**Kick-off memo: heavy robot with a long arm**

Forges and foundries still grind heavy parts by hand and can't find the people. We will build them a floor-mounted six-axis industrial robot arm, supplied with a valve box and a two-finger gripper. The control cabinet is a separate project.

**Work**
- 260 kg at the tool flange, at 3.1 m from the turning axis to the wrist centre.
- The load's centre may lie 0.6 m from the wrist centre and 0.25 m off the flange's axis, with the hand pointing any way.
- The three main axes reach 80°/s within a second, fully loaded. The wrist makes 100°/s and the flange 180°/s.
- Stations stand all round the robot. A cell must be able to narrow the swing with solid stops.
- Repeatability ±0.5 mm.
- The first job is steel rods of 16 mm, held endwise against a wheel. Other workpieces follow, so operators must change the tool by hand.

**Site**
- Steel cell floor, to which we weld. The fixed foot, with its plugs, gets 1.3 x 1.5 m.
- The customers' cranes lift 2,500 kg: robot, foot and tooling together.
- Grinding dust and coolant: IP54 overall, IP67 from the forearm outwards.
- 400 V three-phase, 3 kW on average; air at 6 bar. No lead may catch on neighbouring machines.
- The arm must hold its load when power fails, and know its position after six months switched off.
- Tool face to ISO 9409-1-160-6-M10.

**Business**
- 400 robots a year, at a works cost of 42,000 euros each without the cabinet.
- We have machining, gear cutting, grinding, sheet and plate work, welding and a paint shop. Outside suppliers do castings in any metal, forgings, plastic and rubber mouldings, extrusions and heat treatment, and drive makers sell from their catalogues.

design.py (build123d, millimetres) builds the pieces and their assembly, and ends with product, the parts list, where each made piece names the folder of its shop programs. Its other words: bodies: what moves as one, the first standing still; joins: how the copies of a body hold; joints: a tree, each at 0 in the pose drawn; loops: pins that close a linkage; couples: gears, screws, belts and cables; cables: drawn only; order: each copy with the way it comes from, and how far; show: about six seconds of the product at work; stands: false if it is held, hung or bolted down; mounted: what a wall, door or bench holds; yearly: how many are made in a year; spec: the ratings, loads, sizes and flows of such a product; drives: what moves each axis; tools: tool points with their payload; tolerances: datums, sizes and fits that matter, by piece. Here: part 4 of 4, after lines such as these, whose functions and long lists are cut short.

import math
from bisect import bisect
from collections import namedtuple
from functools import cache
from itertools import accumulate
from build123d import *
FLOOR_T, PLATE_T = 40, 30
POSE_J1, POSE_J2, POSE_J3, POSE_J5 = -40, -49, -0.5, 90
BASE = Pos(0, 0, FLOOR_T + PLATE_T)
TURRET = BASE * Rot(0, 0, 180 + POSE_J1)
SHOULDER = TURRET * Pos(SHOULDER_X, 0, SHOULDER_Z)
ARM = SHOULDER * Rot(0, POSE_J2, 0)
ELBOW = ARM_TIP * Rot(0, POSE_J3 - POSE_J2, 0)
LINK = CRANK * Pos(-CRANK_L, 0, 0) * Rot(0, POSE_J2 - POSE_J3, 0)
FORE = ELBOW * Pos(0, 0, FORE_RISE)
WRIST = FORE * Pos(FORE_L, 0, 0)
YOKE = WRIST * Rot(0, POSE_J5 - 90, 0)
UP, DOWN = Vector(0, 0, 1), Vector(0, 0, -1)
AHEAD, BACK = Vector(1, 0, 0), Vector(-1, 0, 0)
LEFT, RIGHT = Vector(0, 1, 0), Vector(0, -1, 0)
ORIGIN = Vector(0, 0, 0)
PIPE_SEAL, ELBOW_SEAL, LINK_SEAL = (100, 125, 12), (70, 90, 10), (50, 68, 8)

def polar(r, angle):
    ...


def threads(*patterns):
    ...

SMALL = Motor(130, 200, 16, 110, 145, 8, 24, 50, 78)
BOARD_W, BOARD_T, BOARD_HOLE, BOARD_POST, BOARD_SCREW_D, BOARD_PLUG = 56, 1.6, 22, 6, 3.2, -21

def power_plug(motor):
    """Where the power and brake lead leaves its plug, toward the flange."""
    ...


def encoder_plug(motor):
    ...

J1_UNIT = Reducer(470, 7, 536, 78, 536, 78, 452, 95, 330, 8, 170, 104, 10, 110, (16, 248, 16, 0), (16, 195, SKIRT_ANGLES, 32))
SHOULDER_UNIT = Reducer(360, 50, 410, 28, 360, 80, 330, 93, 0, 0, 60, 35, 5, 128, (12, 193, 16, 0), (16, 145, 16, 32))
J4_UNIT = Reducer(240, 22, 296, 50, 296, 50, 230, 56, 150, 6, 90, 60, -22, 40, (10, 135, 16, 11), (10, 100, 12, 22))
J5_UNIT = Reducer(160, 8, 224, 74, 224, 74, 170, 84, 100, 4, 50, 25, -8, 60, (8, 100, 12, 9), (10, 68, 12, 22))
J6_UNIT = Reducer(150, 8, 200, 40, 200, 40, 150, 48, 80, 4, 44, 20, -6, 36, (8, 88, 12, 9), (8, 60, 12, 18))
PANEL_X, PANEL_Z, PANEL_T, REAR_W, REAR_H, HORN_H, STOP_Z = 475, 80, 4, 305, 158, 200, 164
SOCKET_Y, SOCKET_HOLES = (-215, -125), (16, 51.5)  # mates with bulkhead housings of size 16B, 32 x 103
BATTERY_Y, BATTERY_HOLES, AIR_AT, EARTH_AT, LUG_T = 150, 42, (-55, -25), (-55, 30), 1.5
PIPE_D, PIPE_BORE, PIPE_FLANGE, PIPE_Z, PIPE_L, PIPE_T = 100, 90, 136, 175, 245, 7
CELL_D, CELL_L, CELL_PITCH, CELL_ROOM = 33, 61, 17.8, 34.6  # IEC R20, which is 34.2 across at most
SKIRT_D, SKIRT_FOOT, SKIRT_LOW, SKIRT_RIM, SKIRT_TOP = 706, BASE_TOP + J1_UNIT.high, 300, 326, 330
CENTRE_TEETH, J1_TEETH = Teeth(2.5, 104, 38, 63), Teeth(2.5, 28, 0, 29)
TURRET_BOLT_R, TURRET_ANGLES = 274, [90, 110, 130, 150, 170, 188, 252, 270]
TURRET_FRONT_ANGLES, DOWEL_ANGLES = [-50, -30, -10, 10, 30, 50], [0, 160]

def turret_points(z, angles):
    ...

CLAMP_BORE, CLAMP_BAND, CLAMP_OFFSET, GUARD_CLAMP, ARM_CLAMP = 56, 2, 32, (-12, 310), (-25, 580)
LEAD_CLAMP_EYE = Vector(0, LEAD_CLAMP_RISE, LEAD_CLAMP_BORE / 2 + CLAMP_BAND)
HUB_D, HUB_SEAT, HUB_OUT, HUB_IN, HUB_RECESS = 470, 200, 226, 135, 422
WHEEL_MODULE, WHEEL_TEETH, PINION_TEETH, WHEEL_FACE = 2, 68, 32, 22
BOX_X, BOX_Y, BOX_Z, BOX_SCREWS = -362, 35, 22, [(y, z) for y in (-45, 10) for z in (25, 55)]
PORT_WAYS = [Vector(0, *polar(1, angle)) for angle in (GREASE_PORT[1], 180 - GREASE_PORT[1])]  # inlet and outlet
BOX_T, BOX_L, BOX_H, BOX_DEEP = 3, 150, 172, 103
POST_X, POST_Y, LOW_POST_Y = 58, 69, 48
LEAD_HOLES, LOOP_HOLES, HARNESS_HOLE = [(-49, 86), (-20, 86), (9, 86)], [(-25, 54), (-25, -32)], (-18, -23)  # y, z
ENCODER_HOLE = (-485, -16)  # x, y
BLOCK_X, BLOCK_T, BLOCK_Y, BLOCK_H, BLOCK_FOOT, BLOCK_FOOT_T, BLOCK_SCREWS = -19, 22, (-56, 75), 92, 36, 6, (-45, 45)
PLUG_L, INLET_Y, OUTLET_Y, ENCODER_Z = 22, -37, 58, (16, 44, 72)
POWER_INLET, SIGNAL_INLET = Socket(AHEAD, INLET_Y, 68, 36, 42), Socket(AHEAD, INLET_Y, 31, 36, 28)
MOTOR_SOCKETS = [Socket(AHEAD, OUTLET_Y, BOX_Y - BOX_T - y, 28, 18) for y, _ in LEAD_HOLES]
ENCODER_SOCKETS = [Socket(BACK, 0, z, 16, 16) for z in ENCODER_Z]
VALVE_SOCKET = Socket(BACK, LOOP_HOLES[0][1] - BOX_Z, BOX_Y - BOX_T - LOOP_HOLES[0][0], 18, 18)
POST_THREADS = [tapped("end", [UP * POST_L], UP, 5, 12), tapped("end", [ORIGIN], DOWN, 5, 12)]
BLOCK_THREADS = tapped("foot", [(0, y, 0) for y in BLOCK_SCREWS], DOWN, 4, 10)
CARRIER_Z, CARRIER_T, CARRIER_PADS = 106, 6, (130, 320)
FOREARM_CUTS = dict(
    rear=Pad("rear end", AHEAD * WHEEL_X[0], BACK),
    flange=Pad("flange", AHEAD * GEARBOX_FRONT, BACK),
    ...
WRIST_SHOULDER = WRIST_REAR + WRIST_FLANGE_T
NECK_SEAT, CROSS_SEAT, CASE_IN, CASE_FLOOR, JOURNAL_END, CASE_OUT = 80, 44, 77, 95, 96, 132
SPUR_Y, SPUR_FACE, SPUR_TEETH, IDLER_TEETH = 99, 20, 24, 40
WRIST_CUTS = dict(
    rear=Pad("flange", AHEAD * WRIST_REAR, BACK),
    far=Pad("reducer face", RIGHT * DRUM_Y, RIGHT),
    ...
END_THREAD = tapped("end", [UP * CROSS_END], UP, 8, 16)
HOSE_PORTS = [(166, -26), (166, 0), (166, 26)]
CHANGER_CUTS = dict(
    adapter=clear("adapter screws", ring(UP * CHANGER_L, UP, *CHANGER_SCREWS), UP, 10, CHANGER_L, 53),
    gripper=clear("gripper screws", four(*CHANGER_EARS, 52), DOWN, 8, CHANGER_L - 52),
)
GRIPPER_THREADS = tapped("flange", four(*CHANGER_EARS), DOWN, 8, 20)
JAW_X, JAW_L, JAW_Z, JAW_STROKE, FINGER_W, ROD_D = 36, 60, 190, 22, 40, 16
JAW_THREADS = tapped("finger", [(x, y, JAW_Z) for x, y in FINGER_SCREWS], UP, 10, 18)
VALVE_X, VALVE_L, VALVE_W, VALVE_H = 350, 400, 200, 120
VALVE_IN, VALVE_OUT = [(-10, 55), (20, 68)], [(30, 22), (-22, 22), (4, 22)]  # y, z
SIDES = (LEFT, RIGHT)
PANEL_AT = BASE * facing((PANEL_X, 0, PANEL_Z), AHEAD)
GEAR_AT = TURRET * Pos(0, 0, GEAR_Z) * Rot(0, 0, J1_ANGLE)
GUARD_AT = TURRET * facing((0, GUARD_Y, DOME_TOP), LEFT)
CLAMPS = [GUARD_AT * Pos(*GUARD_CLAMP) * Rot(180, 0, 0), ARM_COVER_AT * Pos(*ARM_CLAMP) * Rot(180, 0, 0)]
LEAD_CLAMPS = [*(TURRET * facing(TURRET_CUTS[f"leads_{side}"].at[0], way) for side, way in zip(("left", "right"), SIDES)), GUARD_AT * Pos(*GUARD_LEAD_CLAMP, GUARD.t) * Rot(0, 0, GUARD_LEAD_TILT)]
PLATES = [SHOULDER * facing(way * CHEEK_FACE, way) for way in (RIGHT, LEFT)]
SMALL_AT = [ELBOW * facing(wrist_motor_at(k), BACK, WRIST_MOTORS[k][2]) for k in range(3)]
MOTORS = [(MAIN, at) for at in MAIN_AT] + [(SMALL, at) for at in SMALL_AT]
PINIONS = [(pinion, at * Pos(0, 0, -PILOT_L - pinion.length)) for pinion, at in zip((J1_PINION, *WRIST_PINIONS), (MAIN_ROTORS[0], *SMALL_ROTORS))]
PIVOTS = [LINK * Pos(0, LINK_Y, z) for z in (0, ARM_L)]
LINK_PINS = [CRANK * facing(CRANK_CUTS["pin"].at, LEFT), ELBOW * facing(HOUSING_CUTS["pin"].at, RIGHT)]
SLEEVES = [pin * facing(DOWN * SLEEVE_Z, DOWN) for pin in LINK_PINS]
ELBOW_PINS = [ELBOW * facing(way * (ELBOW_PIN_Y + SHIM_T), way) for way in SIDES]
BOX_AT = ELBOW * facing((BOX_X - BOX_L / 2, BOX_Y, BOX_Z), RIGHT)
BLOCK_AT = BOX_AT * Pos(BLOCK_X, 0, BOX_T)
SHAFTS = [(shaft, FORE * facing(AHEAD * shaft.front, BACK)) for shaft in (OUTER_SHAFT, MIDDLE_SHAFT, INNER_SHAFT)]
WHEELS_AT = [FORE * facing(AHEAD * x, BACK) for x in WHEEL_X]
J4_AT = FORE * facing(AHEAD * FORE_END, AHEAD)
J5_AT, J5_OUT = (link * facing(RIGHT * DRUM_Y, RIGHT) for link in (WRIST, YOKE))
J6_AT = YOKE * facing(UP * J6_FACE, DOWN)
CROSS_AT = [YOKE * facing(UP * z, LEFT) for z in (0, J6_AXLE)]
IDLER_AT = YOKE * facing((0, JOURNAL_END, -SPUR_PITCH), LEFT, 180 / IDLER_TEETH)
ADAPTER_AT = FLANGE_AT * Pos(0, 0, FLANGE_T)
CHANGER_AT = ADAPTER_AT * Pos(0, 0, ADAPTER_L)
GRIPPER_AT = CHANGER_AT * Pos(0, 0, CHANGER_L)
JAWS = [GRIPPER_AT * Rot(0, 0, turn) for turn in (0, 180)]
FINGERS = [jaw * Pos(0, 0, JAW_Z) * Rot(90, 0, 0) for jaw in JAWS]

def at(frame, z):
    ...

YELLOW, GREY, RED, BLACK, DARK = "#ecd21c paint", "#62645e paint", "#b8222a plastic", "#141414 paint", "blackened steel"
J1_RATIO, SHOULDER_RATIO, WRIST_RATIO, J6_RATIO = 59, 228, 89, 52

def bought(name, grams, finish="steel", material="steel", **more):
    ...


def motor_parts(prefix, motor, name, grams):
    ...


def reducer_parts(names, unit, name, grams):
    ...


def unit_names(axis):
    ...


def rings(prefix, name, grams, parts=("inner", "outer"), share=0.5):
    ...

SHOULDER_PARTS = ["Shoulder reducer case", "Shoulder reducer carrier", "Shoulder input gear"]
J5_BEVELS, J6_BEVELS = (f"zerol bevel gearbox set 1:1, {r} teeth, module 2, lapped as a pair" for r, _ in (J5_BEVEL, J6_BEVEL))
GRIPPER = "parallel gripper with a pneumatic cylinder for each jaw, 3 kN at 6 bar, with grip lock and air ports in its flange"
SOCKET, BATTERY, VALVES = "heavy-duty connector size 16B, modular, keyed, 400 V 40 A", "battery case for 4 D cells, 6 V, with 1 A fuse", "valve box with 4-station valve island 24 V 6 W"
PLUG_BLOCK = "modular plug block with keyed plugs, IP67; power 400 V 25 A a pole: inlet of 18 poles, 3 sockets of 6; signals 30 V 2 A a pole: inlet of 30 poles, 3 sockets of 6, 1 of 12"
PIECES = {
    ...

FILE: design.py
    **motor_parts("Wrist", SMALL, "AC servo motor 400 V 2.5 kW, 12 N m at stall, to 4000 rpm, with 90 V brake 15 N m", (3400, 4200, 3000, 1500, 150)),
    **reducer_parts(unit_names("J1"), J1_UNIT, f"hollow cycloidal reducer {J1_RATIO}:1, 7000 N m, with main bearings", (62000, 68000, 10000)),
    **reducer_parts(SHOULDER_PARTS, SHOULDER_UNIT, f"cycloidal reducer {SHOULDER_RATIO}:1, 8200 N m, with main bearings and input gear", (45000, 46000, 1600)),
    **reducer_parts(unit_names("J4"), J4_UNIT, f"hollow cycloidal reducer {WRIST_RATIO}:1, 1960 N m, with main bearings", (14000, 12000, 1700)),
    **reducer_parts(unit_names("J5"), J5_UNIT, f"cycloidal reducer {WRIST_RATIO}:1, 1900 N m, with main bearings", (10500, 9500, 800)),
    **reducer_parts(unit_names("J6"), J6_UNIT, f"cycloidal reducer {J6_RATIO}:1, 1000 N m, with main bearings", (5600, 4500, 400)),
    "J5 bevel pinion": bought(J5_BEVELS, 1200), "J5 bevel wheel": bought(J5_BEVELS, 1000),
    "J6 bevel pinion": bought(J6_BEVELS, 200), "J6 input bevel": bought(J6_BEVELS, 330), "Cross bevel": bought(J6_BEVELS, 520, threads=threads(END_THREAD)),
    **rings("Gear bearing", "ball bearing 6824", 520), **rings("Crank bearing", "sealed thin-section four-point bearing 200 x 260 x 25, greased for life", 3600), **rings("Yoke bearing", "sealed ball bearing 6914-2RS", 340),
    **rings("Bearing 6012", "sealed ball bearing 6012-2RS", 420), **rings("Bearing 6008", "sealed ball bearing 6008-2RS", 190), **rings("Bearing 6806", "sealed ball bearing 6806-2RS", 26),
    **rings("Bearing 6204", "sealed ball bearing 6204-2RS", 106), **rings("Bearing 6205", "ball bearing 6205", 128),
    **rings("Elbow", "tapered roller bearing 32014", 840, ("cone", "cup"), 0.75), **rings("Link", "tapered roller bearing 32008", 270, ("cone", "cup"), 0.75),
    **{name: bought("lip seal %d x %d x %d" % size, grams, "black rubber", "rubber NBR") for name, size, grams in (("Pipe seal", PIPE_SEAL, 70), ("Elbow seal", ELBOW_SEAL, 35), ("Link seal", LINK_SEAL, 20))},
    "Panel socket": bought(SOCKET, 350, "aluminium", "aluminium"), "Cable plug": bought("hood with plug insert, size 16B, 400 V 40 A", 450, "#a8a8a4 paint", "aluminium"),
    "Air grommet": bought("rubber grommet 20 x 12, for 4 mm sheet", 8, "black rubber", "rubber"), "Grommet": bought("rubber grommet 20 x 14, for 3 mm sheet", 7, "black rubber", "rubber"),
    "Hose grommet": bought("rubber grommet 12 x 8, for 4 mm sheet", 4, "black rubber", "rubber"),
    "Battery case": bought(BATTERY, 140, "black plastic", "ABS"), "Battery lid": bought("lid of the battery case, with contact bridges", 60, "black plastic", "ABS"), "Cell": bought("alkaline cell LR20 1.5 V", 140),
    "Stop buffer": bought("buffer stop 56 x 76 with M16 stud", 700, "black rubber", threads=[{"male": True, "d": 16, "pitch": 2, "from": [0, 0, 0], "to": [0, 0, -26]}]),
    "Encoder socket": bought("keyed snap-in socket with plug, 6 poles 30 V", 20, "black plastic", "PA6"),
    "Lid post": bought("hexagon spacer M5 x 100", 55, "zinc steel", threads=threads(*POST_THREADS)),
    "Plug block": bought(PLUG_BLOCK, 520, "grey plastic", "PA6 V0", threads=threads(BLOCK_THREADS)),
    "Tool changer": bought("hand-locked tool changer 300 kg, both halves, with air and signal passages", 11000, "#33332f paint", "aluminium"),
    "Gripper body": bought(GRIPPER, 14000, "#7a725a paint", "aluminium", threads=threads(GRIPPER_THREADS)), "Gripper jaw": bought(GRIPPER, 1200, DARK, threads=threads(JAW_THREADS)),
    "Finger knob": bought("knob 40 with M8 stud", 40, RED, "PA6", threads=[{"male": True, "d": 8, "pitch": 1.25, "from": [0, 0, 0], "to": [0, 0, -16]}]),
    "Workpiece": bought("steel rod 16 x 260 with a head, to be ground", 420, prop=True),
    "Valve box": bought(VALVES, 5200, "#cfccc4 paint"), "Valve island": bought(VALVES, 1800, "grey plastic", "aluminium"),
}


def n(name, count=1, first=1):
    return [f"{name}-{first + k}" for k in range(count)]


def one(*names, k=1):
    return [f"{name}-{k}" for name in names]


def point(frame, *xyz):
    return [round(v, 3) for v in (frame * Pos(*xyz or ORIGIN)).position]


def way(frame, direction=UP):
    return [round(v, 6) for v in (frame * Pos(direction)).position - frame.position]


def motor_unit(k):
    """The parts of motor k (1 to 6) that stand still, and its rotor."""
    prefix, j = ("Main", k) if k < 4 else ("Wrist", k - 3)
    return one(f"{prefix} motor case", f"{prefix} stator", f"{prefix} brake", k=j) + n(f"{prefix} rotor bearing", 2, 2 * j - 1), f"{prefix} rotor-{j}"


def motor_fittings(k):
    prefix, j = ("Main", k) if k < 4 else ("Wrist", k - 3)
    return [*motor_unit(k)[0], *one(f"{prefix} motor seal", f"{prefix} gasket", f"{prefix} cap", k=j), *n(f"{prefix} motor screw", 4, 4 * j - 3),
            *one("Encoder board", "Encoder socket", k=k), *n("Board screw", 4, 4 * k - 3), *n("Cap screw", 4, 4 * k - 3)]


def link_pin_set(k):
    return [*one("Link pin", "Pin sleeve", "Sleeve screw", "Cone spacer", k=k), *n("Link pin screw", 10, 10 * k - 9), *n("Link cone", 2, 2 * k - 1)]


def cross_shaft(k):
    return [*one("Cross bevel", "Inner spacer", "Spur key", "Spur gear", "End washer", "End screw", k=k), *n("Bearing 6205 inner", 2, 2 * k - 1)]


def hub_set(k):
    return [*one("Shoulder reducer case", "Hub seal", k=k), *n("Hub screw", 16, 16 * k - 15)]


PINION_OF = {1: ("J1 pinion-1", "Pinion set screw-1"), 4: ("J4 pinion-1", "Pinion set screw-2"), 5: ("J5 pinion-1", "Pinion set screw-3"), 6: ("J6 pinion-1", "Pinion set screw-4")}
JAW_NAMES = ("first jaw", "second jaw")
BODIES = {
    "base": ["Base-1"],
    "turret": [*one("J1 reducer output", "Skirt seal", "Gear bearing outer", "Skirt", "Pipe seal", "Turret", "Motor plate", "Cable guard"), *n("Skirt screw", 11), *one("Turret dowel", "Turret diamond pin"), *n("Turret screw", 8),
               *n("Turret front screw", 6), *n("Motor plate screw", 4), *n("Guard screw", 2), *n("Port plug", 6), *n("Carrier seal", 2), *n("Lead clamp", 3), *n("Lead clamp screw", 3),
               *one("Pedestal seal", "Harness clamp", "Guard clamp screw"), *n("Shoulder reducer carrier", 2), *n("Shoulder plate", 2), *n("Cheek screw", 24), *n("Carrier screw", 32),
               *motor_fittings(1), *motor_fittings(2), *motor_fittings(3)],
    "centre gear": [*one("Centre gear", "J1 reducer input", "Gear bearing inner"), *n("Centre gear screw", 6)],
    **{f"J{k} rotor": [motor_unit(k)[1], *PINION_OF.get(k, [f"Shoulder input gear-{k - 1}"])] for k in range(1, 7)},
    "lower arm": [*one("Lower arm", "Crank bearing inner", "Arm cover", "Cover clamp screw"), "Harness clamp-2", *n("Elbow cap seal", 2), *hub_set(1),
                  *n("Arm cover screw", 6), *n("Elbow seal", 2), *n("Elbow cup", 2), *n("Elbow cap", 2), *n("Elbow cap screw", 8)],
    "crank": [*one("Crank", "Crank bearing outer"), *hub_set(2), *link_pin_set(1)],
    "link": ["Link-1", *n("Link cup", 4), *n("Link seal", 4)],
    "forearm": [*one("Elbow housing", "Forearm seal", "Edge grommet", "Junction box", "Plug block", "Junction lid", "Forearm", "Bearing 6012 outer", "J4 reducer case", "J4 seal", "Carrier plate", "Valve box", "Valve island"),
                "Bearing 6204 outer-2", *n("Elbow cone", 2), *n("Elbow pin", 2), *n("Elbow pin screw", 6), *link_pin_set(2), *n("Lid post", 4), *n("Post screw", 8), *n("Block screw", 2), *n("Box screw", 4), *n("Grommet", 6),
                *n("Grease plug", 2), *n("Plug washer", 2), *n("Elbow shim", 2), *n("Forearm washer", 12),
                *n("Forearm screw", 12), *n("J4 case screw", 16), *n("Carrier plate screw", 4), *n("Valve box screw", 4), *motor_fittings(4), *motor_fittings(5), *motor_fittings(6)],
    "outer shaft": [*one("Outer shaft", "J4 wheel", "Bearing 6012 inner", "Bearing 6008 outer", "J4 reducer input"), *n("Outer key", 2)],
    "middle shaft": [*one("Middle shaft", "Middle steady", "J5 wheel", "Bearing 6008 inner", "Bearing 6204 outer", "J5 bevel pinion", "Bearing 6806 outer"), "Bearing 6012 inner-2", *n("Middle key", 2)],
    "inner shaft": [*one("Inner shaft", "Inner steady", "J6 wheel", "Inner key", "J6 bevel pinion", "Bearing 6806 inner"), *n("Bearing 6204 inner", 2)],
    "wrist": [*one("J4 reducer output", "Wrist body", "Wrist seal", "Neck circlip", "Cross circlip", "Hose bracket", "Bearing spacer", "J5 reducer case", "J5 seal", "Yoke bearing inner"), "Bearing 6012 outer-2", *n("Bearing 6205 outer", 2),
              *n("Wrist screw", 12), *n("Bracket screw", 2), *n("Hose grommet", 3), *n("J5 case screw", 12)],
    "J5 input": one("J5 bevel wheel", "J5 reducer input"),
    "cross shaft": cross_shaft(1),
    "yoke": [*one("Yoke", "J5 reducer output", "Yoke bearing outer", "Pilot plug", "Side plate", "Yoke seal", "Cover gasket", "Wrist cover", "Idler pin", "J6 reducer case", "J6 seal"), "Bearing spacer-2", *n("Bearing 6205 outer", 2, 3),
             "Cross circlip-2", "Bearing 6205 inner-5", "End washer-3", "End screw-3", *n("Side plate screw", 12), *n("Yoke screw", 4), *n("Yoke dowel", 2), *n("Wrist cover screw", 8), *n("Cover plug", 3), *n("J6 case screw", 12)],
    "idler": ["Idler-1", "Bearing 6205 outer-5"],
    "lower shaft": cross_shaft(2),
    "J6 input": one("J6 input bevel", "J6 reducer input"),
    "flange": [*one("J6 reducer output", "Tool flange", "Tool dowel", "Tool adapter", "Tool changer", "Gripper body"), *n("Flange screw", 12), *n("Adapter screw", 6), *n("Changer screw", 6), *n("Gripper screw", 4)],
    **{name: [*one("Gripper jaw", "Finger", k=k), *n("Finger screw", 2, 2 * k - 1), *n("Finger knob", 2, 2 * k - 1)] for k, name in enumerate(JAW_NAMES, 1)},
    "work": ["Workpiece-1"],
}


def hinge(name, on, moves, frame, axis=UP, span=None, pose=0):
    return {"name": name, "type": "hinge", "on": on, "moves": moves, "at": point(frame), "axis": way(frame, axis), **({"range": [v - pose for v in span]} if span else {})}


# The controller also keeps J3 less J2 between -64 and +65, where the wrist is farthest out and farthest in; so J3 reaches the ends of its range only with J2 moved along.
JOINTS = [
    hinge("J1", "base", "turret", at(TURRET, SKIRT_FOOT), UP, (-180, 180), POSE_J1),
    hinge("J2", "turret", "lower arm", SHOULDER * Pos(0, -HUB_SEAT, 0), LEFT, (-75, 75), POSE_J2),
    hinge("J3", "turret", "crank", SHOULDER * Pos(0, HUB_SEAT, 0), LEFT, (-81, 130), POSE_J3),
    hinge("elbow", "lower arm", "forearm", ELBOW, LEFT),
    hinge("link foot", "crank", "link", PIVOTS[0], LEFT),
    hinge("J4", "forearm", "wrist", J4_AT, UP, (-360, 360)),
    hinge("J5", "wrist", "yoke", WRIST, LEFT, (-125, 125), POSE_J5),
    hinge("J6", "yoke", "flange", J6_AT, UP, (-360, 360)),
    hinge("centre gear", "turret", "centre gear", GEAR_AT),
    *(hinge(f"J{k + 1} rotor", "turret" if k < 3 else "forearm", f"J{k + 1} rotor", place) for k, (_, place) in enumerate(MOTORS)),
    *(hinge(name, "forearm", name, place) for name, place in zip(("outer shaft", "middle shaft", "inner shaft"), WHEELS_AT)),
    hinge("J5 input", "wrist", "J5 input", J5_AT),
    hinge("cross shaft", "yoke", "cross shaft", at(CROSS_AT[0], JOURNAL_END)),
    hinge("idler", "yoke", "idler", IDLER_AT),
    hinge("lower shaft", "yoke", "lower shaft", at(CROSS_AT[1], JOURNAL_END)),
    hinge("J6 input", "yoke", "J6 input", J6_AT),
    *({"name": name, "type": "slide", "on": "flange", "moves": name, "at": point(jaw, JAW_X, 0, 155), "axis": way(jaw, AHEAD), "range": [0, JAW_STROKE]} for name, jaw in zip(JAW_NAMES, JAWS)),
    {"name": "work", "type": "slide", "on": "flange", "moves": "work", "at": point(at(GRIPPER_AT, JAW_Z + 100)), "axis": way(GRIPPER_AT), "range": [0, 40], "comes_out": True, "holds_by": ["Finger-1", "Workpiece-1"]},
]


def couple(follows, drive, ratio, follower, driver, unit=False):
    return {"follows": follows, "drive": drive, "ratio": ratio, "between": [follower, driver], **({"unit": True} if unit else {})}


WHEEL_RATIO = -WHEEL_TEETH / PINION_TEETH
# To keep the axes beyond it still, J4 needs the J5 and J6 motors to turn with it, and J5 the J6 motor, a turn of the shaft for a turn of the axis; the couples leave that share out
COUPLES = [
    couple("centre gear", "J1", J1_RATIO, "J1 reducer input-1", "J1 reducer output-1", True),
    couple("J1 rotor", "centre gear", -CENTRE_TEETH.count / J1_TEETH.count, "J1 pinion-1", "Centre gear-1"),
    couple("J2 rotor", "J2", -SHOULDER_RATIO, "Shoulder input gear-1", "Shoulder reducer case-1", True),
    couple("J3 rotor", "J3", SHOULDER_RATIO, "Shoulder input gear-2", "Shoulder reducer case-2", True),
    couple("outer shaft", "J4", WRIST_RATIO, "J4 reducer input-1", "J4 reducer output-1", True),
    couple("J4 rotor", "outer shaft", WHEEL_RATIO, "J4 pinion-1", "J4 wheel-1"),
    couple("J5 input", "J5", -WRIST_RATIO, "J5 reducer input-1", "J5 reducer output-1", True),
    couple("middle shaft", "J5 input", -1, "J5 bevel pinion-1", "J5 bevel wheel-1", True),
    couple("J5 rotor", "middle shaft", WHEEL_RATIO, "J5 pinion-1", "J5 wheel-1"),
    couple("J6 input", "J6", J6_RATIO, "J6 reducer input-1", "J6 reducer output-1", True),
    couple("lower shaft", "J6 input", -1, "Cross bevel-2", "J6 input bevel-1", True),
    couple("idler", "lower shaft", -SPUR_TEETH / IDLER_TEETH, "Idler-1", "Spur gear-2"),
    couple("cross shaft", "idler", -IDLER_TEETH / SPUR_TEETH, "Spur gear-1", "Idler-1"),
    couple("inner shaft", "cross shaft", -1, "J6 bevel pinion-1", "Cross bevel-1", True),
    couple("J6 rotor", "inner shaft", WHEEL_RATIO, "J6 pinion-1", "J6 wheel-1"),
]


def drive(k, rated, peak, speed, **more):
    still, rotor = motor_unit(k)
    return {"joint": f"J{k}", "by": [still[0], rotor], "rated": rated, "peak": peak, "speed": speed, "brake": True, **more}


# Rated torque: 40 or 12 N m at the motor, times the overall ratio, less 10 to 25% lost in the gears, and no more than the reducer bears. J6 turns with J4 as well as with J5
DRIVES = [
    drive(1, 7000, 17500, 100), drive(2, 8200, 20000, 105), drive(3, 8200, 20000, 95),
    drive(4, 1950, 4900, 120), drive(5, 1880, 4700, 120, **{"with": "J4"}), drive(6, 1000, 2500, 200, **{"with": "J5"}),
    *({"joint": name, "by": ["Gripper body-1", jaw], "rated": 3000, "peak": 3000, "speed": 60, "brake": True} for name, jaw in zip(JAW_NAMES, n("Gripper jaw", 2))),
]

# The wheels are shrunk on. The shafting comes ground to k6 and is drawn at its nominal size, so its bearings show no interference
PRESSED = [
    ("Gear bearing inner-1", "Centre gear-1"), ("Pipe seal-1", "Skirt-1"), ("Turret dowel-1", "Skirt-1"), ("Turret diamond pin-1", "Skirt-1"),
    ("Crank bearing inner-1", "Lower arm-1"), ("Crank bearing outer-1", "Crank-1"), ("Tool dowel-1", "Tool flange-1"), ("Idler pin-1", "Yoke-1"),
    *((name, part) for name in n("Yoke dowel", 2) for part in one("Yoke", "Side plate")),
    *((name, "Lower arm-1") for name in n("Elbow seal", 2) + n("Elbow cup", 2)), *((name, "Link-1") for name in n("Link seal", 4) + n("Link cup", 4)),
    *((f"Elbow cone-{k}", f"Elbow pin-{k}") for k in (1, 2)), *((f"Link cone-{k}", f"Link pin-{(k + 1) // 2}") for k in (1, 2, 3, 4)),
    ("J4 wheel-1", "Outer shaft-1"), ("J5 wheel-1", "Middle shaft-1"), ("J6 wheel-1", "Inner shaft-1"),
    ("Bearing 6012 inner-1", "Outer shaft-1"), ("Bearing 6012 outer-1", "Forearm-1"), ("Bearing 6012 inner-2", "J5 bevel pinion-1"), ("Bearing 6012 outer-2", "Wrist body-1"),
    ("Bearing 6008 inner-1", "Middle shaft-1"), ("Bearing 6008 outer-1", "J4 wheel-1"), ("Bearing 6806 inner-1", "J6 bevel pinion-1"), ("Bearing 6806 outer-1", "J5 bevel pinion-1"),
    ("Bearing 6204 inner-1", "Inner shaft-1"), ("Bearing 6204 inner-2", "Inner shaft-1"), ("Bearing 6204 outer-1", "J5 wheel-1"),
    *((f"Bearing 6205 inner-{k}", f"Cross bevel-{(k + 1) // 2}") for k in (1, 2, 3, 4)), *((f"Bearing 6205 outer-{k}", "Wrist body-1" if k < 3 else "Yoke-1") for k in (1, 2, 3, 4)),
    ("Bearing 6205 outer-5", "Idler-1"), ("Yoke bearing inner-1", "Wrist body-1"), ("Yoke bearing outer-1", "Yoke-1"),
]
# The cable plugs are held by two locking levers each, drawn as catches
SNAPPED = [*((f"Encoder socket-{k}", f"Main cap-{k}" if k < 4 else f"Wrist cap-{k - 3}") for k in range(1, 7)), ("Air grommet-1", "Connector panel-1"),
           *((name, "Junction box-1") for name in n("Grommet", 6) + ["Edge grommet-1"]), *((name, "Hose bracket-1") for name in n("Hose grommet", 3)), *((f"Cable plug-{k}", f"Panel socket-{k}") for k in (1, 2)),
           ("Neck circlip-1", "Wrist body-1"), ("Cross circlip-1", "Wrist body-1"), ("Cross circlip-2", "Yoke-1")]
BONDED = [("J5 bevel wheel-1", "J5 reducer input-1"), ("J6 input bevel-1", "J6 reducer input-1"), *((f"{name} steady-1", f"{name} shaft-1") for name in ("Middle", "Inner"))]


# ---------------------------------------------------------------- order of assembly
def put(names, frame=BASE, direction=UP, travel=200):
    return {"put": [names] if isinstance(names, str) else names, "from": way(frame, direction), "travel": travel}


def lay(names):
    return {"put": [names] if isinstance(names, str) else names}


def group(name, *steps):
    return {"group": name, "steps": list(steps)}


def bearing(prefix, k=1, parts=("inner", "outer")):
    return [f"{prefix} {part}-{k}" for part in parts]


def motor_steps(k):
    place, (still, rotor) = MOTORS[k - 1][1], motor_unit(k)
    prefix, j = ("Main", k) if k < 4 else ("Wrist", k - 3)
    pinion = []
    if k in PINION_OF:
        frame = PINIONS[list(PINION_OF).index(k)][1]
        pinion = [put(PINION_OF[k][0], place, DOWN, 90), put(PINION_OF[k][1], frame, BACK, 20)]
    return [
        group(f"cap {k}", lay(f"{prefix} cap-{j}"), put(f"Encoder socket-{k}", place, UP, 20)),
        group(f"motor {k}", lay([*still, rotor]), put(f"{prefix} motor seal-{j}", place, DOWN, 90), *pinion, put(f"Encoder board-{k}", place, UP, 20),
              put(n("Board screw", 4, 4 * k - 3), place, UP, 20), put(f"{prefix} gasket-{j}", place, UP, 30), put(f"@cap {k}", place, UP, 30), put(n("Cap screw", 4, 4 * k - 3), place, UP, 40)),
        put(f"@motor {k}", place, UP, 300), put(n(f"{prefix} motor screw", 4, 4 * j - 3), place, UP, 280),
    ]


def reducer_steps(axis, parts, seal, frame, travel=200, bevel=()):
    """A bevel is bonded into its reducer on the bench, and goes in with it."""
    return [group(f"{axis} reducer", lay(parts), put(seal, frame, DOWN, 70), *(put(name, frame, DOWN, 130) for name in bevel)), put(f"@{axis} reducer", frame, UP, travel)]


def shoulder_steps(k):
    place = PLATES[k - 1]
    return [*reducer_steps(f"J{k + 1}", one(*SHOULDER_PARTS, k=k), f"Hub seal-{k}", place), put(n("Hub screw", 16, 16 * k - 15), place, UP, 150),
            group(f"plate {k}", lay(f"Shoulder plate-{k}"), put(f"Carrier seal-{k}", place, DOWN, 20), put(n("Port plug", 2, 2 * k + 1), place, UP, 20)),
            put(f"@plate {k}", place, UP, 60), put(n("Cheek screw", 12, 12 * k - 11), place, UP, 60), put(n("Carrier screw", 16, 16 * k - 15), place, UP, 80), *motor_steps(k + 1)]

def elbow_steps(k):
    place = ELBOW_PINS[k - 1]
    return [put(f"Elbow shim-{k}", place, UP, 120), put(f"Elbow seal-{k}", place, UP, 70), put(f"Elbow cup-{k}", place, UP, 60),
            group(f"elbow pin {k}", lay(f"Elbow pin-{k}"), put(f"Elbow cone-{k}", place, DOWN, 100)), put(f"@elbow pin {k}", place, UP, 120),
            put(n("Elbow pin screw", 3, 3 * k - 2), place, UP, 140), put(f"Elbow cap seal-{k}", place, UP, 20), put(f"Elbow cap-{k}", place, UP, 20), put(n("Elbow cap screw", 4, 4 * k - 3), place, UP, 20)]


def eye_steps(side, *copies):
    return [step for k in copies for step in (put(bearing("Link", k, ("cone", "cup")), LINK, side, 40), put(f"Link seal-{k}", LINK, side, 20))]


def link_pin_steps(k):
    return [put(f"Link pin-{k}", LINK_PINS[k - 1], UP, 125), put(n("Link pin screw", 10, 10 * k - 9), LINK_PINS[k - 1], UP, 30),
            put(f"Pin sleeve-{k}", SLEEVES[k - 1], UP, 45), put(f"Sleeve screw-{k}", SLEEVES[k - 1], UP, 45)]


def cross_bearing_steps(k):
    return [put(bearing("Bearing 6205", 2 * k - 1), YOKE, LEFT, 100), put(f"Cross bevel-{k}", YOKE, RIGHT, 290), put(one("Bearing spacer", "Inner spacer", k=k), YOKE, LEFT, 90),
            put(bearing("Bearing 6205", 2 * k), YOKE, LEFT, 70), put(f"Cross circlip-{k}", YOKE, LEFT, 60)]


def flange_screw_steps(names, holes, frame, length, *sides):
    """Screws that are brought up beside a neck, each from its nearest side, before they go in."""
    return [{"put": [f"{name}-{k}" for k, p in enumerate(holes.at, 1) if max(sides, key=p.dot) is side], "path": [way(frame, holes.out * length), way(frame, side * 280)]} for name in names for side in sides]


def key_step(name, frame, lift, out):
    return {"put": [name], "path": [way(frame, AHEAD * lift), way(frame, UP * out)]}


# Grease, harness and hoses go in along the way, each before the cover that shuts it in, and have no steps
ORDER = [
    lay(n("Floor plate", 2)), put("Base plate-1"), put(n("Plate bolt", 6)), put("Base-1"), put(n("Foot bolt", 8)),
    group("panel", lay("Connector panel-1"), put(n("Panel socket", 2), PANEL_AT, UP, 40), put(n("Socket screw", 8), PANEL_AT, UP, 40), put("Earth lug-1", PANEL_AT, UP, 20),
          put("Earth screw-1", PANEL_AT, UP, 20), put("Earth nut-1", PANEL_AT, DOWN, 20), put("Air grommet-1", PANEL_AT, UP, 20)),
    put("Panel gasket-1", PANEL_AT, UP, 60), put("@panel", PANEL_AT, UP, 60), put(n("Panel screw", 6), PANEL_AT, UP, 40),
    put("Battery case-1", PANEL_AT, UP, 80), put(n("Cell", 4), PANEL_AT, UP, 80), put("Battery lid-1", PANEL_AT, UP, 20), put(n("Battery screw", 4), PANEL_AT, UP, 20),
    put("Pipe flange seal-1"), put("Cable pipe-1"), put(n("Pipe screw", 4), travel=260),
    group("J1 reducer", lay(one(*unit_names("J1"))), put("Base seal-1", BASE, DOWN, 20), put("Skirt seal-1", travel=30)), put("@J1 reducer", travel=260), put(n("J1 case screw", 16)),
    put("Centre gear-1"), put(n("Centre gear screw", 6)), put(bearing("Gear bearing")), put("Skirt-1"), put(n("Skirt screw", 11)), put("Pipe seal-1"), put(n("Port plug", 2)), put(one("Turret dowel", "Turret diamond pin")),
    put("Turret-1"), put(n("Turret screw", 8), travel=80), put(n("Turret front screw", 6), travel=130),
    group("guard", lay("Cable guard-1"), put("Harness clamp-1", GUARD_AT, DOWN, 20), put("Guard clamp screw-1", GUARD_AT, UP, 20),
          put("Lead clamp-3", GUARD_AT, UP, 20), put("Lead clamp screw-3", GUARD_AT, UP, 20)), put("@guard", travel=500), put(n("Guard screw", 2), travel=40),
    *(put(name, TURRET, side, 20) for k, side in enumerate(SIDES, 1) for name in one("Lead clamp", "Lead clamp screw", k=k)),
    put("Pedestal seal-1"), put("Motor plate-1"), put(n("Motor plate screw", 4)), *motor_steps(1),
    put("Stop block-1", BASE, AHEAD), put(n("Stop bolt", 2), travel=70), put("Stop buffer-1", travel=40), put("Stop guard-1", BASE, AHEAD), put(n("Stop guard screw", 2), BASE, AHEAD, 30),
    # The crank takes its bearing first; a sleeve through the crank's bore then presses the inner ring onto the arm's journal.
    group("crank", lay("Crank-1"), put(bearing("Crank bearing"), ARM, RIGHT, 60)), group("arm", lay("Lower arm-1"), put("@crank", ARM, LEFT, 150)), put("@arm", travel=600),
    *shoulder_steps(1), *shoulder_steps(2),
    group("arm cover", lay("Arm cover-1"), put("Harness clamp-2", ARM, AHEAD, 20), put("Cover clamp screw-1", ARM, BACK, 20)), put("@arm cover", ARM, BACK, 70), put(n("Arm cover screw", 6), ARM, BACK, 30),
    group("housing", lay("Elbow housing-1"), put("Forearm seal-1", ELBOW, AHEAD, 20),
          *(put(name, ELBOW, port, 30) for k, port in enumerate(PORT_WAYS, 1) for name in one("Plug washer", "Grease plug", k=k))), put("@housing", travel=300),
    *elbow_steps(1), *elbow_steps(2),
    group("link", lay("Link-1"), *eye_steps(LEFT, 1, 3), put(n("Cone spacer", 2), LINK, RIGHT, 60), *eye_steps(RIGHT, 2, 4)),
    put("@link", ELBOW, BACK, 250), *link_pin_steps(1), *link_pin_steps(2),
    group("outer shaft", lay("Outer shaft-1"), put("Outer key-2", SHAFTS[0][1], AHEAD, 20)),
    group("middle shaft", lay("Middle shaft-1"), put("Middle steady-1", FORE, BACK, 900), put("Middle key-2", SHAFTS[1][1], AHEAD, 20)),
    group("inner shaft", lay("Inner shaft-1"), put("Inner steady-1", FORE, BACK, 950)),
    group("forearm", lay("Forearm-1"), put(bearing("Bearing 6012"), FORE, BACK, 30), put("@outer shaft", FORE, AHEAD, 1500), put("Outer key-1", SHAFTS[0][1], AHEAD, 20), put("J4 wheel-1", FORE, BACK, 60),
          put(bearing("Bearing 6008"), FORE, BACK, 30), put("@middle shaft", FORE, AHEAD, 1600), put("Middle key-1", SHAFTS[1][1], AHEAD, 60), put("J5 wheel-1", FORE, BACK, 60),
          put(bearing("Bearing 6204"), FORE, BACK, 30), put("@inner shaft", FORE, AHEAD, 1850), put("Inner key-1", SHAFTS[2][1], AHEAD, 70), put("J6 wheel-1", FORE, BACK, 60), put(bearing("Bearing 6204", 2), FORE, BACK, 30)),
    put("@forearm", FORE, AHEAD, 260), *flange_screw_steps(["Forearm washer", "Forearm screw"], FOREARM_CUTS["housing"], FORE, 82, UP, LEFT, RIGHT),
    *motor_steps(4), *motor_steps(5), *motor_steps(6),
    group("junction box", lay("Junction box-1"), put(n("Lid post", 4), BOX_AT, UP, 110), put(n("Post screw", 4), BOX_AT, DOWN, 20), put("Plug block-1", BOX_AT, UP, 110), put(n("Block screw", 2), BOX_AT, DOWN, 20),
          put(n("Grommet", 2), ELBOW, BACK, 20), put(n("Grommet", 3, 3), ELBOW, AHEAD, 20), put("Grommet-6", ELBOW, UP, 20), put("Edge grommet-1", ELBOW, AHEAD, 20)),
    put("@junction box", ELBOW, BACK), {"put": n("Box screw", 4), "path": [way(ELBOW, BACK * 20), way(ELBOW, RIGHT * BOX_DEEP)]}, put("Junction lid-1", BOX_AT, UP, 30), put(n("Post screw", 4, 5), BOX_AT, UP, 20),
    *reducer_steps("J4", one(*unit_names("J4")), "J4 seal-1", J4_AT, 330), put(n("J4 case screw", 16), J4_AT, UP, 70),
    group("bevel pinions", lay("J5 bevel pinion-1"), put(bearing("Bearing 6806"), WRIST, AHEAD, 20), put("J6 bevel pinion-1", WRIST, AHEAD, 30), put(bearing("Bearing 6012", 2), WRIST, BACK, 30)),
    group("wrist", lay("Wrist body-1"), *cross_bearing_steps(1), put("@bevel pinions", WRIST, BACK, 240), put("Neck circlip-1", WRIST, BACK, 170), put("Wrist seal-1", WRIST, BACK, 20)),
    put("@wrist", WRIST, AHEAD, 260), *flange_screw_steps(["Wrist screw"], WRIST_CUTS["j4"], WRIST, 43, UP, DOWN),
    group("hose bracket", lay("Hose bracket-1"), put(n("Hose grommet", 3), WRIST, BACK, 20)), put("@hose bracket", WRIST, AHEAD, 30), put(n("Bracket screw", 2), WRIST, AHEAD, 20),
    *reducer_steps("J5", one(*unit_names("J5")), "J5 seal-1", J5_AT, bevel=one("J5 bevel wheel")), put(n("J5 case screw", 12), J5_AT, UP, 90),
    group("yoke", lay("Yoke-1"), put("Idler pin-1", YOKE, LEFT, 60), *cross_bearing_steps(2), put("Pilot plug-1", YOKE, RIGHT, 20)),
    put("@yoke", YOKE, LEFT, 300), put(bearing("Yoke bearing"), YOKE, LEFT, 60),
    group("side plate", lay("Side plate-1"), put("Yoke seal-1", YOKE, LEFT, 20)), put("@side plate", YOKE, RIGHT, 30), put(n("Side plate screw", 12), YOKE, RIGHT, 50), put(n("Yoke screw", 4), YOKE, RIGHT, 50),
    put(n("Yoke dowel", 2), YOKE, RIGHT, 50),
    *(key_step(f"Spur key-{k + 1}", place, 8, 50) for k, place in enumerate(CROSS_AT)), put(n("Spur gear", 2), YOKE, LEFT, 50),
    group("idler", lay("Idler-1"), put(bearing("Bearing 6205", 5), YOKE, LEFT, 30)), put("@idler", YOKE, LEFT, 50), put(n("End washer", 3), YOKE, LEFT, 30), put(n("End screw", 3), YOKE, LEFT, 40),
    put("Cover gasket-1", YOKE, LEFT, 20), put("Wrist cover-1", YOKE, LEFT, 20), put(n("Wrist cover screw", 8), YOKE, LEFT, 30), put(n("Cover plug", 3), YOKE, LEFT, 20),
    *reducer_steps("J6", one(*unit_names("J6")), "J6 seal-1", J6_AT, bevel=one("J6 input bevel")), put(n("J6 case screw", 12), J6_AT, UP, 60),
    group("tool flange", lay("Tool flange-1"), put("Tool dowel-1", J6_AT, UP, 20)), put("@tool flange", J6_AT, UP, 30), put(n("Flange screw", 12), J6_AT, UP, 40),
    put("Tool adapter-1", J6_AT, UP, 30), put(n("Adapter screw", 6), J6_AT, UP, 60), put("Tool changer-1", J6_AT, UP, 30), put(n("Changer screw", 6), J6_AT, UP, 120),
    put(["Gripper body-1", *n("Gripper jaw", 2)], J6_AT, UP, 30), *flange_screw_steps(["Gripper screw"], CHANGER_CUTS["gripper"], CHANGER_AT, 58, AHEAD, BACK),
    put(n("Finger", 2), J6_AT, UP, 30), put(n("Finger screw", 4), J6_AT, UP, 40),
    put(one("Finger knob") + one("Finger knob", k=4), FINGERS[0], UP, 40), put(n("Finger knob", 2, 2), FINGERS[0], DOWN, 40),
    put("Carrier plate-1", FORE), put(n("Carrier plate screw", 4), FORE), put(one("Valve box", "Valve island"), FORE), put(n("Valve box screw", 4), FORE),
    put(n("Cable plug", 2), PANEL_AT, UP, 40), put("Workpiece-1", J6_AT, UP, 60),
]

# ---------------------------------------------------------------- cables and hoses
POWER, SIGNAL, SLEEVED, HOSE = "black rubber", "#1c1c1c plastic", "#6c6a6c plastic", "#2456b0 plastic"


def run(body, frame, *points):
    return [(body, (frame * Pos(p)).position) for p in points]


def cable(d, finish, *runs):
    stops = [stop for each in runs for stop in each]
    legs = [(b - a).normalized() for (_, a), (_, b) in zip(stops, stops[1:])]
    ways = [(a + b).normalized() for a, b in zip(legs[:1] + legs, legs + legs[-1:])]
    return {"d": d, "finish": finish, "through": [[body, [round(v, 1) for v in p], [round(v, 3) for v in w]] for (body, p), w in zip(stops, ways)]}


def coil(spine, turns, radius=25):
    """Points that wind round a spine, five to a turn."""
    path, count = Edge.make_spline([Vector(p) for p in spine]), 5 * turns
    return [path @ (k / count) + Vector(0, radius, 0).rotate(Axis(ORIGIN, path % (k / count)), 72 * k) for k in range(count + 1)]


def floor_lead(d, finish, x, y, z, end):
    return cable(d, finish, run("base", BASE, (x, y, z), (x + 50, y, z - 2), (end - 110, y, 0.6 * z - 10), (end, y + 30, d / 2 - FLOOR_T - PLATE_T + 2)))


def through_base(socket, z, x, y):
    """From the back of a panel socket, under the base's roof and up the pipe at x, y"""
    start, low = SOCKET_Y[socket], min(z, 75)
    bend = [(425, start + 6, z), (380, start + 55, z), (355, -100, z)] if start < -150 else [(415, start + 6, z), (345, -92, z)]
    return run("base", BASE, (PANEL_X - 18, start, z), *bend, (260, y / 2 - 40, low), (x + 110, y, low), (x + 30, y, low + 32), (x, y, PIPE_Z), (x, y, PIPE_Z + 40)) + run("turret", TURRET, (x, y, PIPE_Z + PIPE_L))


def plug_end(k, plug, lead, reach):
    """The last straight of a lead, into the power or encoder plug of motor k."""
    return run("turret" if k < 4 else "forearm", MOTORS[k - 1][1], plug + lead * reach, plug)


def power_end(k):
    return plug_end(k, power_plug(MOTORS[k - 1][0]), DOWN, 30)


def encoder_end(k):
    return plug_end(k, encoder_plug(MOTORS[k - 1][0]) + UP * 24, UP, 12)


def through_lead_clamp(place, above):
    return run("turret", place, LEAD_CLAMP_EYE + LEFT * above)


# The power and the encoder lead from the pipe to a cheek's window. Those of J3 lie on the skirt, under the link, and climb the wall behind the crank's sweep
J2_INSIDE = [(-29, 54, 522), (-63, 138, 609), (-43, 198, 653), (-12, 242, 658)], [(-20, 65, 510), (-32, 140, 590), (-29, 205, 638), (-11, 242, 645)]
J3_INSIDE = ([(39, 42, 446), (91, 58, 451), (129, 88, 428), (130, 136, 395), (65, 197, 377), (-11, 213, 425), (-68, 202, 493), (-72, 198, 591), (-53, 217, 632), (-15, 242, 656)],
             [(22, 51, 439), (70, 54, 431), (99, 80, 417), (92, 125, 399), (45, 168, 398), (-10, 192, 440), (-44, 208, 505), (-56, 211, 590), (-42, 215, 622), (-17, 239, 642)])


def shoulder_leads(k, side, z, power, encoder, inside):
    """J2 and J3: out through the cheek's window, and over the shoulder plate to the motor."""
    def sided(*points):
        return run("turret", TURRET, *((x, side * y, z) for x, y, z in points))

    clamp = LEAD_CLAMPS[SIDES.index(LEFT * side)]
    outside = [(59, 275, 662), (94, 296, 678), (130, 325, 745), (180, 350, 832), (268, 366, 858)]
    return [cable(16, POWER, through_base(1, z, *power), sided(*inside[0]), through_lead_clamp(clamp, 4.5), sided(*outside, (340, 385, 840)), power_end(k)),
            cable(8, SIGNAL, through_base(0, z, *encoder), sided(*inside[1]), through_lead_clamp(clamp, -8),
                  sided(*((x + 9, y, h - 13) for x, y, h in outside), (345, 390, 805), (400, 460, 765), (385, 600, 775), (372, 668, 830), (370, 664, 868)), encoder_end(k))]


def through_clamp(body, place, *along):
    return run(body, place, *((CLAMP_OFFSET, y, CLAMP_BORE / 2 + CLAMP_BAND) for y in along))


def harness(aside, above):
    """One strand of the bundle: from the pipe, in a loop that pays out for J2, inside the lower arm, and under the elbow housing into the junction box."""
    spine = [*run("turret", TURRET, (-10, 10, 560)), *through_clamp("turret", CLAMPS[0], 20, -20),
             *run("turret", TURRET, (8, 25, 808), (72, 18, 834), (138, 10, 802), (164, 4, 730), (166, 0, 650), (196, -6, 584), (262, -12, 558), (330, -18, 590), (350, -22, 660), (312, -22, 722)),
             *run("lower arm", ARM, (-226, -18, 0), (-212, -14, 120), (-168, -12, 240), (-98, -12, 325), (-44, -10, 425)), *through_clamp("lower arm", CLAMPS[1], 30, -20),
             *run("lower arm", ARM, (-30, 6, 675), (10, 36, 745), (0, 52, 820), (-48, 52, 885)),
             *run("forearm", ELBOW, (-10, 50, -108), (-150, 25, -92), (-270, -8, -52), (BOX_X + 20, *HARNESS_HOLE), (BOX_X - 10, *HARNESS_HOLE))]
    left, points = Vector(way(TURRET, LEFT)), [p for _, p in spine]
    normals = [left.cross(b - a).normalized() for a, b in zip(points[:1] + points, points[1:] + points[-1:])]
    return [(body, p + left * aside + normal * above) for (body, p), normal in zip(spine, normals)]


def block_end(socket):
    """Where a lead leaves its straight plug."""
    return run("forearm", BLOCK_AT, socket.out * (BLOCK_T / 2 + PLUG_L) + Vector(0, socket.y, socket.z))


def angled_end(socket):
    """An encoder's lead leaves its angled plug upward, and passes beside the valve box's plug."""
    x = socket.out.X * (BLOCK_T / 2 + PLUG_L - socket.width / 2)
    return run("forearm", BLOCK_AT, (x, socket.y + socket.width / 2, socket.z), (x, VALVE_SOCKET.y, socket.z))


def under_block():
    """The air hose passes over the lower lid posts and under the plug block"""
    return run("forearm", BOX_AT, (POST_X, -57.5, 49), (BLOCK_X, BLOCK_Y[0] - 8, 55))


def wrist_leads(k, hole, socket, *round_motor):
    (y, z), plug = LEAD_HOLES[hole], (ELBOW.inverse() * SMALL_AT[k - 4] * Pos(encoder_plug(SMALL))).position
    dx, dy = polar(3.5, 120 * k)
    top = Vector(ENCODER_HOLE[0] + dx, ENCODER_HOLE[1] + dy, BOX_Z + BOX_H / 2)
    return [cable(12, POWER, block_end(MOTOR_SOCKETS[hole]), run("forearm", ELBOW, (BOX_X - 12, y, z), (BOX_X + 26, y, z + 1), *round_motor), power_end(k)),
            cable(6, SIGNAL, angled_end(ENCODER_SOCKETS[socket]), run("forearm", ELBOW, top + DOWN * 6, top + UP * 28, (top.X - 8, plug.Y * 0.8, plug.Z - 34)), encoder_end(k))]


def board_lead(k):
    motor, place = MOTORS[k - 1]
    plug = encoder_plug(motor)
    return cable(3, SIGNAL, run("turret" if k < 4 else "forearm", place, plug + DOWN * 8, (0, plug.Y * 0.7 - 7, motor.length + 13), (0, BOARD_PLUG, motor.length + BOARD_POST + BOARD_T + 2)))


def valve_port(port, side, out):
    return Vector(VALVE_X + side * (VALVE_L / 2 + out), port[0], CARRIER_Z + CARRIER_T + port[1])


def valve_feed(k, *over):
    """From the junction box, over the wrist motors into the valve box."""
    ends = [(BOX_X - BOX_L + out, *LOOP_HOLES[k]) for out in (10, -30)]
    return run("forearm", ELBOW, *ends, *over) + run("forearm", FORE, *(valve_port(VALVE_IN[k], -1, out) for out in (40, -20, -130)))


def tool_hose(k, spine, onward=None):
    """Coiled from the valve box to the wrist, and from there to the tool changer."""
    (y, z), turns = HOSE_PORTS[k], coil(spine, 26)
    runs = [run("forearm", FORE, *(valve_port(VALVE_OUT[k], 1, out) for out in (-120, -20, 50)), *turns), run("wrist", WRIST, (WRIST_SHOULDER - 34, y, z), (WRIST_SHOULDER - 10, y, z), (WRIST_SHOULDER + 12, y, z))]
    if onward:
        runs += [run("yoke", YOKE, *coil(onward, 12, 24)), run("flange", CHANGER_AT, (20 - 20 * k, 140, 18), (20 - 20 * k, 114, 18))]
    else:
        runs += [run("yoke", YOKE, (-185, 160, 0), (-160, 150, -150), (-110, 150, -300)), run("flange", CHANGER_AT, (36, 135, 18), (36, 114, 18))]
    return cable(8, HOSE if onward else "#1c2c54 plastic", *runs)


# The controller stands in a cabinet of its own, with the six servo amplifiers, the brake and encoder supplies, the contactors and the stop button.
# Motor rail: 400 V behind the cabinet's breaker, three phases an axis from its amplifier; power cable, second panel socket.
# J1 to J3 take 25 A, and 60 A for seconds, on 4 mm2; J4 to J6 take 8 and 19 A on 1.5 mm2. An earth core goes to each motor case, and so to turret and forearm; the base has its own earth screw.
# The three wrist motors' cores run in the thick sleeve to the plug block's power inlet; from there each motor has its own socket and lead, with three phases, earth and the brake pair.
# Brake rail: 90 V, 0.5 A a brake from the controller's brake outputs, two cores in each motor's power lead; the brakes hold without current.
# Encoder rail: 5 V, 60 mA an encoder board, with an RS-485 pair to each amplifier; signal cable, first panel socket, a lead to each cap's socket.
# The wrist encoders' and the tool's cores run in the thin sleeve to the plug block's signal inlet; from there each encoder, and the valve box, has its own socket and lead.
# Back-up rail: 6 V, 1 mA on average from the four fused cells in the base, through the signal cable's socket to the boards, which wake once a second and go on counting turns.
# Tool rail: 24 V, 0.5 A from the controller's outputs to the valve island, and the changer's and gripper's sensors to its inputs; signal harness.
# Stop: the button opens the contactors ahead of the amplifiers and drops the brake rail.
# Air: 6 bar, blue hose to the valve island; two coiled hoses open and shut the gripper through the changer's passages, and the dark coil is the sensor cable.
CABLES = [
    *(floor_lead(d, POWER, PANEL_X + PANEL_T + 124, y, PANEL_Z, 950) for d, y in zip((22, 28), SOCKET_Y)),
    floor_lead(5, "#b4c020 plastic", PANEL_X + PANEL_T + LUG_T + 6, EARTH_AT[0], PANEL_Z + EARTH_AT[1], 900),
    cable(4, SIGNAL, run("base", BASE, (PANEL_X + PANEL_T - CELL_L - 1, BATTERY_Y, PANEL_Z), (395, 110, 90), (400, -60, 120), (420, -190, 120), (PANEL_X - 18, SOCKET_Y[0], 118))),
    cable(16, POWER, through_base(1, 108, 28, 10), run("turret", TURRET, (72, 40, 468), (77, 58, 490), (67, 76, 512), (45, 85, 530)), through_lead_clamp(LEAD_CLAMPS[2], -4.5),
          run("turret", TURRET, (-65, 74, 555), (-160, 83, 535), (-208, 52, 549)), power_end(1)),
    cable(8, SIGNAL, through_base(0, 108, 30, -14), run("turret", TURRET, (62, 2, 444), (108, 49, 476), (46, 71, 537)), through_lead_clamp(LEAD_CLAMPS[2], 8),
          run("turret", TURRET, (-81, 82, 568), (-186, 72, 590), (-232, 45, 690), (-238, 24, 800), (-216, -3, 826)), encoder_end(1)),
    *shoulder_leads(2, -1, 92, (-28, -8), (-24, -26), J2_INSIDE), *shoulder_leads(3, 1, 76, (14, 28), (-6, 36), J3_INSIDE),
    cable(30, SLEEVED, through_base(1, 52, 2, -24), harness(-12, 2), block_end(POWER_INLET)),
    cable(24, SLEEVED, through_base(0, 52, -12, 14), harness(15, 2), block_end(SIGNAL_INLET)),
    *wrist_leads(4, 1, 0, (-290, -60, 106), (-262, -165, 118), (-250, -205, 200), (-245, -175, 300), (-232, -105, 372), (-240, -66, 366)),
    *wrist_leads(5, 2, 2, (-295, 60, 104), (-268, 150, 112), (-250, 196, 170), (-232, 196, 235), (-240, 166, 262)),
    *wrist_leads(6, 0, 1, (-300, -85, 100), (-278, -165, 104), (-250, -200, 165), (-232, -196, 235), (-240, -166, 262)),
    *(board_lead(k) for k in range(1, 7)),
    cable(13, POWER, block_end(VALVE_SOCKET), valve_feed(0, (-600, -18, 66), (-648, -10, 149), (-613, 10, 238), (-505, 62, 304), (-364, 92, 340), (-184, 80, 368), (0, 20, 378))),
    cable(12, HOSE, run("base", BASE, (900, -40, -62), (724, -55, -45), (600, -55, -10), *((PANEL_X + out, AIR_AT[0], PANEL_Z + AIR_AT[1]) for out in (40, -10)), (260, -10, 45), (60, 22, 50), (-26, 24, 130), (-30, 22, PIPE_Z + 40)),
          run("turret", TURRET, (-30, 22, PIPE_Z + PIPE_L)), harness(4, -16)[:-1], under_block(), valve_feed(1, (-585, 0, 10), (-604, 30, 148), (-582, 48, 248), (-492, 86, 315), (-315, 100, 358), (-133, 80, 384), (22, 35, 380))),
    tool_hose(0, [(712, 112, 132), (742, 136, 72), (795, 144, 10), (880, 138, -66), (1022, 122, -118), (1163, 125, -138), (1270, 172, -112), (1400, 188, -42)], [(-185, 176, -62), (-185, 172, -135), (-165, 168, -210), (-115, 172, -262), (-62, 172, -300), (-55, 160, -345)]),
    tool_hose(1, [(700, 10, 150), (800, 10, 126), (920, 72, 104), (1040, 132, 20), (1170, 186, -30), (1290, 232, -30), (1405, 228, -4)]),
    tool_hose(2, [(720, 52, 150), (820, 104, 78), (908, 130, 0), (1015, 130, -53), (1149, 142, -78), (1265, 190, -48), (1400, 190, 20)], [(-170, 196, 10), (-140, 200, -83), (-122, 205, -186), (-100, 215, -261), (-45, 215, -312), (10, 195, -335)]),
    cable(8, POWER, run("flange", CHANGER_AT, (20, 76, 72), (26, 102, 76)), run("flange", GRIPPER_AT, (62, 104, 14), (96, 88, 58), (84, 84, 100), (30, 82, 106), (-34, 84, 128), (-78, 82, 146), (-88, 56, 150))),
]


def dowelled(depth):
    """The turret's joint face is datum A and the round dowel's hole B; the diamond pin's hole is held to them."""
    face, = turret_points(SKIRT_TOP, [TURRET_ANGLES[0] + 10])
    holes = [point(Pos(at)) for at in turret_points(SKIRT_TOP + depth, DOWEL_ANGLES)]
    return {"general": "ISO 2768-mK", "datums": [point(Pos(face)), holes[0]], "features": [{"at": at, "size": "H7", "position": 0.06} for at in holes]}


product = {
    "name": "Six-axis heavy robot, long arm, 260 kg",
    "yearly": 400,
    "pieces": PIECES,
    "bodies": BODIES,
    "joins": [[*pair, how] for pairs, how in ((PRESSED, "press"), (SNAPPED, "snap"), (BONDED, "glue")) for pair in pairs],
    "joints": JOINTS,
    "loops": [{"between": ["link", "forearm"], "at": point(PIVOTS[1]), "axis": way(LINK, LEFT)}],
    "couples": COUPLES,
    "drives": DRIVES,
    "tools": [{"on": "Tool flange-1", "at": point(ADAPTER_AT), "payload_kg": 260}],
    "cables": CABLES,
    "order": ORDER,
    "tolerances": {"Skirt": dowelled(-8), "Turret": dowelled(8), "together": [["Yoke", "Side plate"]]},
    "show": [
        {"move": {"J1": 55, "J2": 50, "J3": -12, "J5": -50}, "seconds": 1.6},
        {"move": {"J2": 80, "J3": 14, "J4": 35, "J5": -105, "J6": 90}, "seconds": 1.3},
        {"move": {"J1": 75, "J4": -35, "J5": -130, "J6": -120}, "seconds": 1.4},
        {"move": {"J1": 0, "J2": 0, "J3": 0, "J4": 0, "J5": 0, "J6": 0}, "seconds": 1.9},
    ],
    "stands": False,
    "mounted": n("Floor plate", 2),  # welded to the steel floor of a guarded cell
    # 1800 kg for the robot, 410 for floor and base plates, and an estimated 50 for valve box, changer and gripper.
    # The power is the cabinet's average. IP54 is asked of the body, and IP67 from the forearm outwards; both are missed until the last seals are in, and then to be tested
    "spec": {"grams": 2260000, "volts": 400, "watts": 3000, "ip": 54, "mates": [["Tool flange-1", "PCD 160"]]},
}
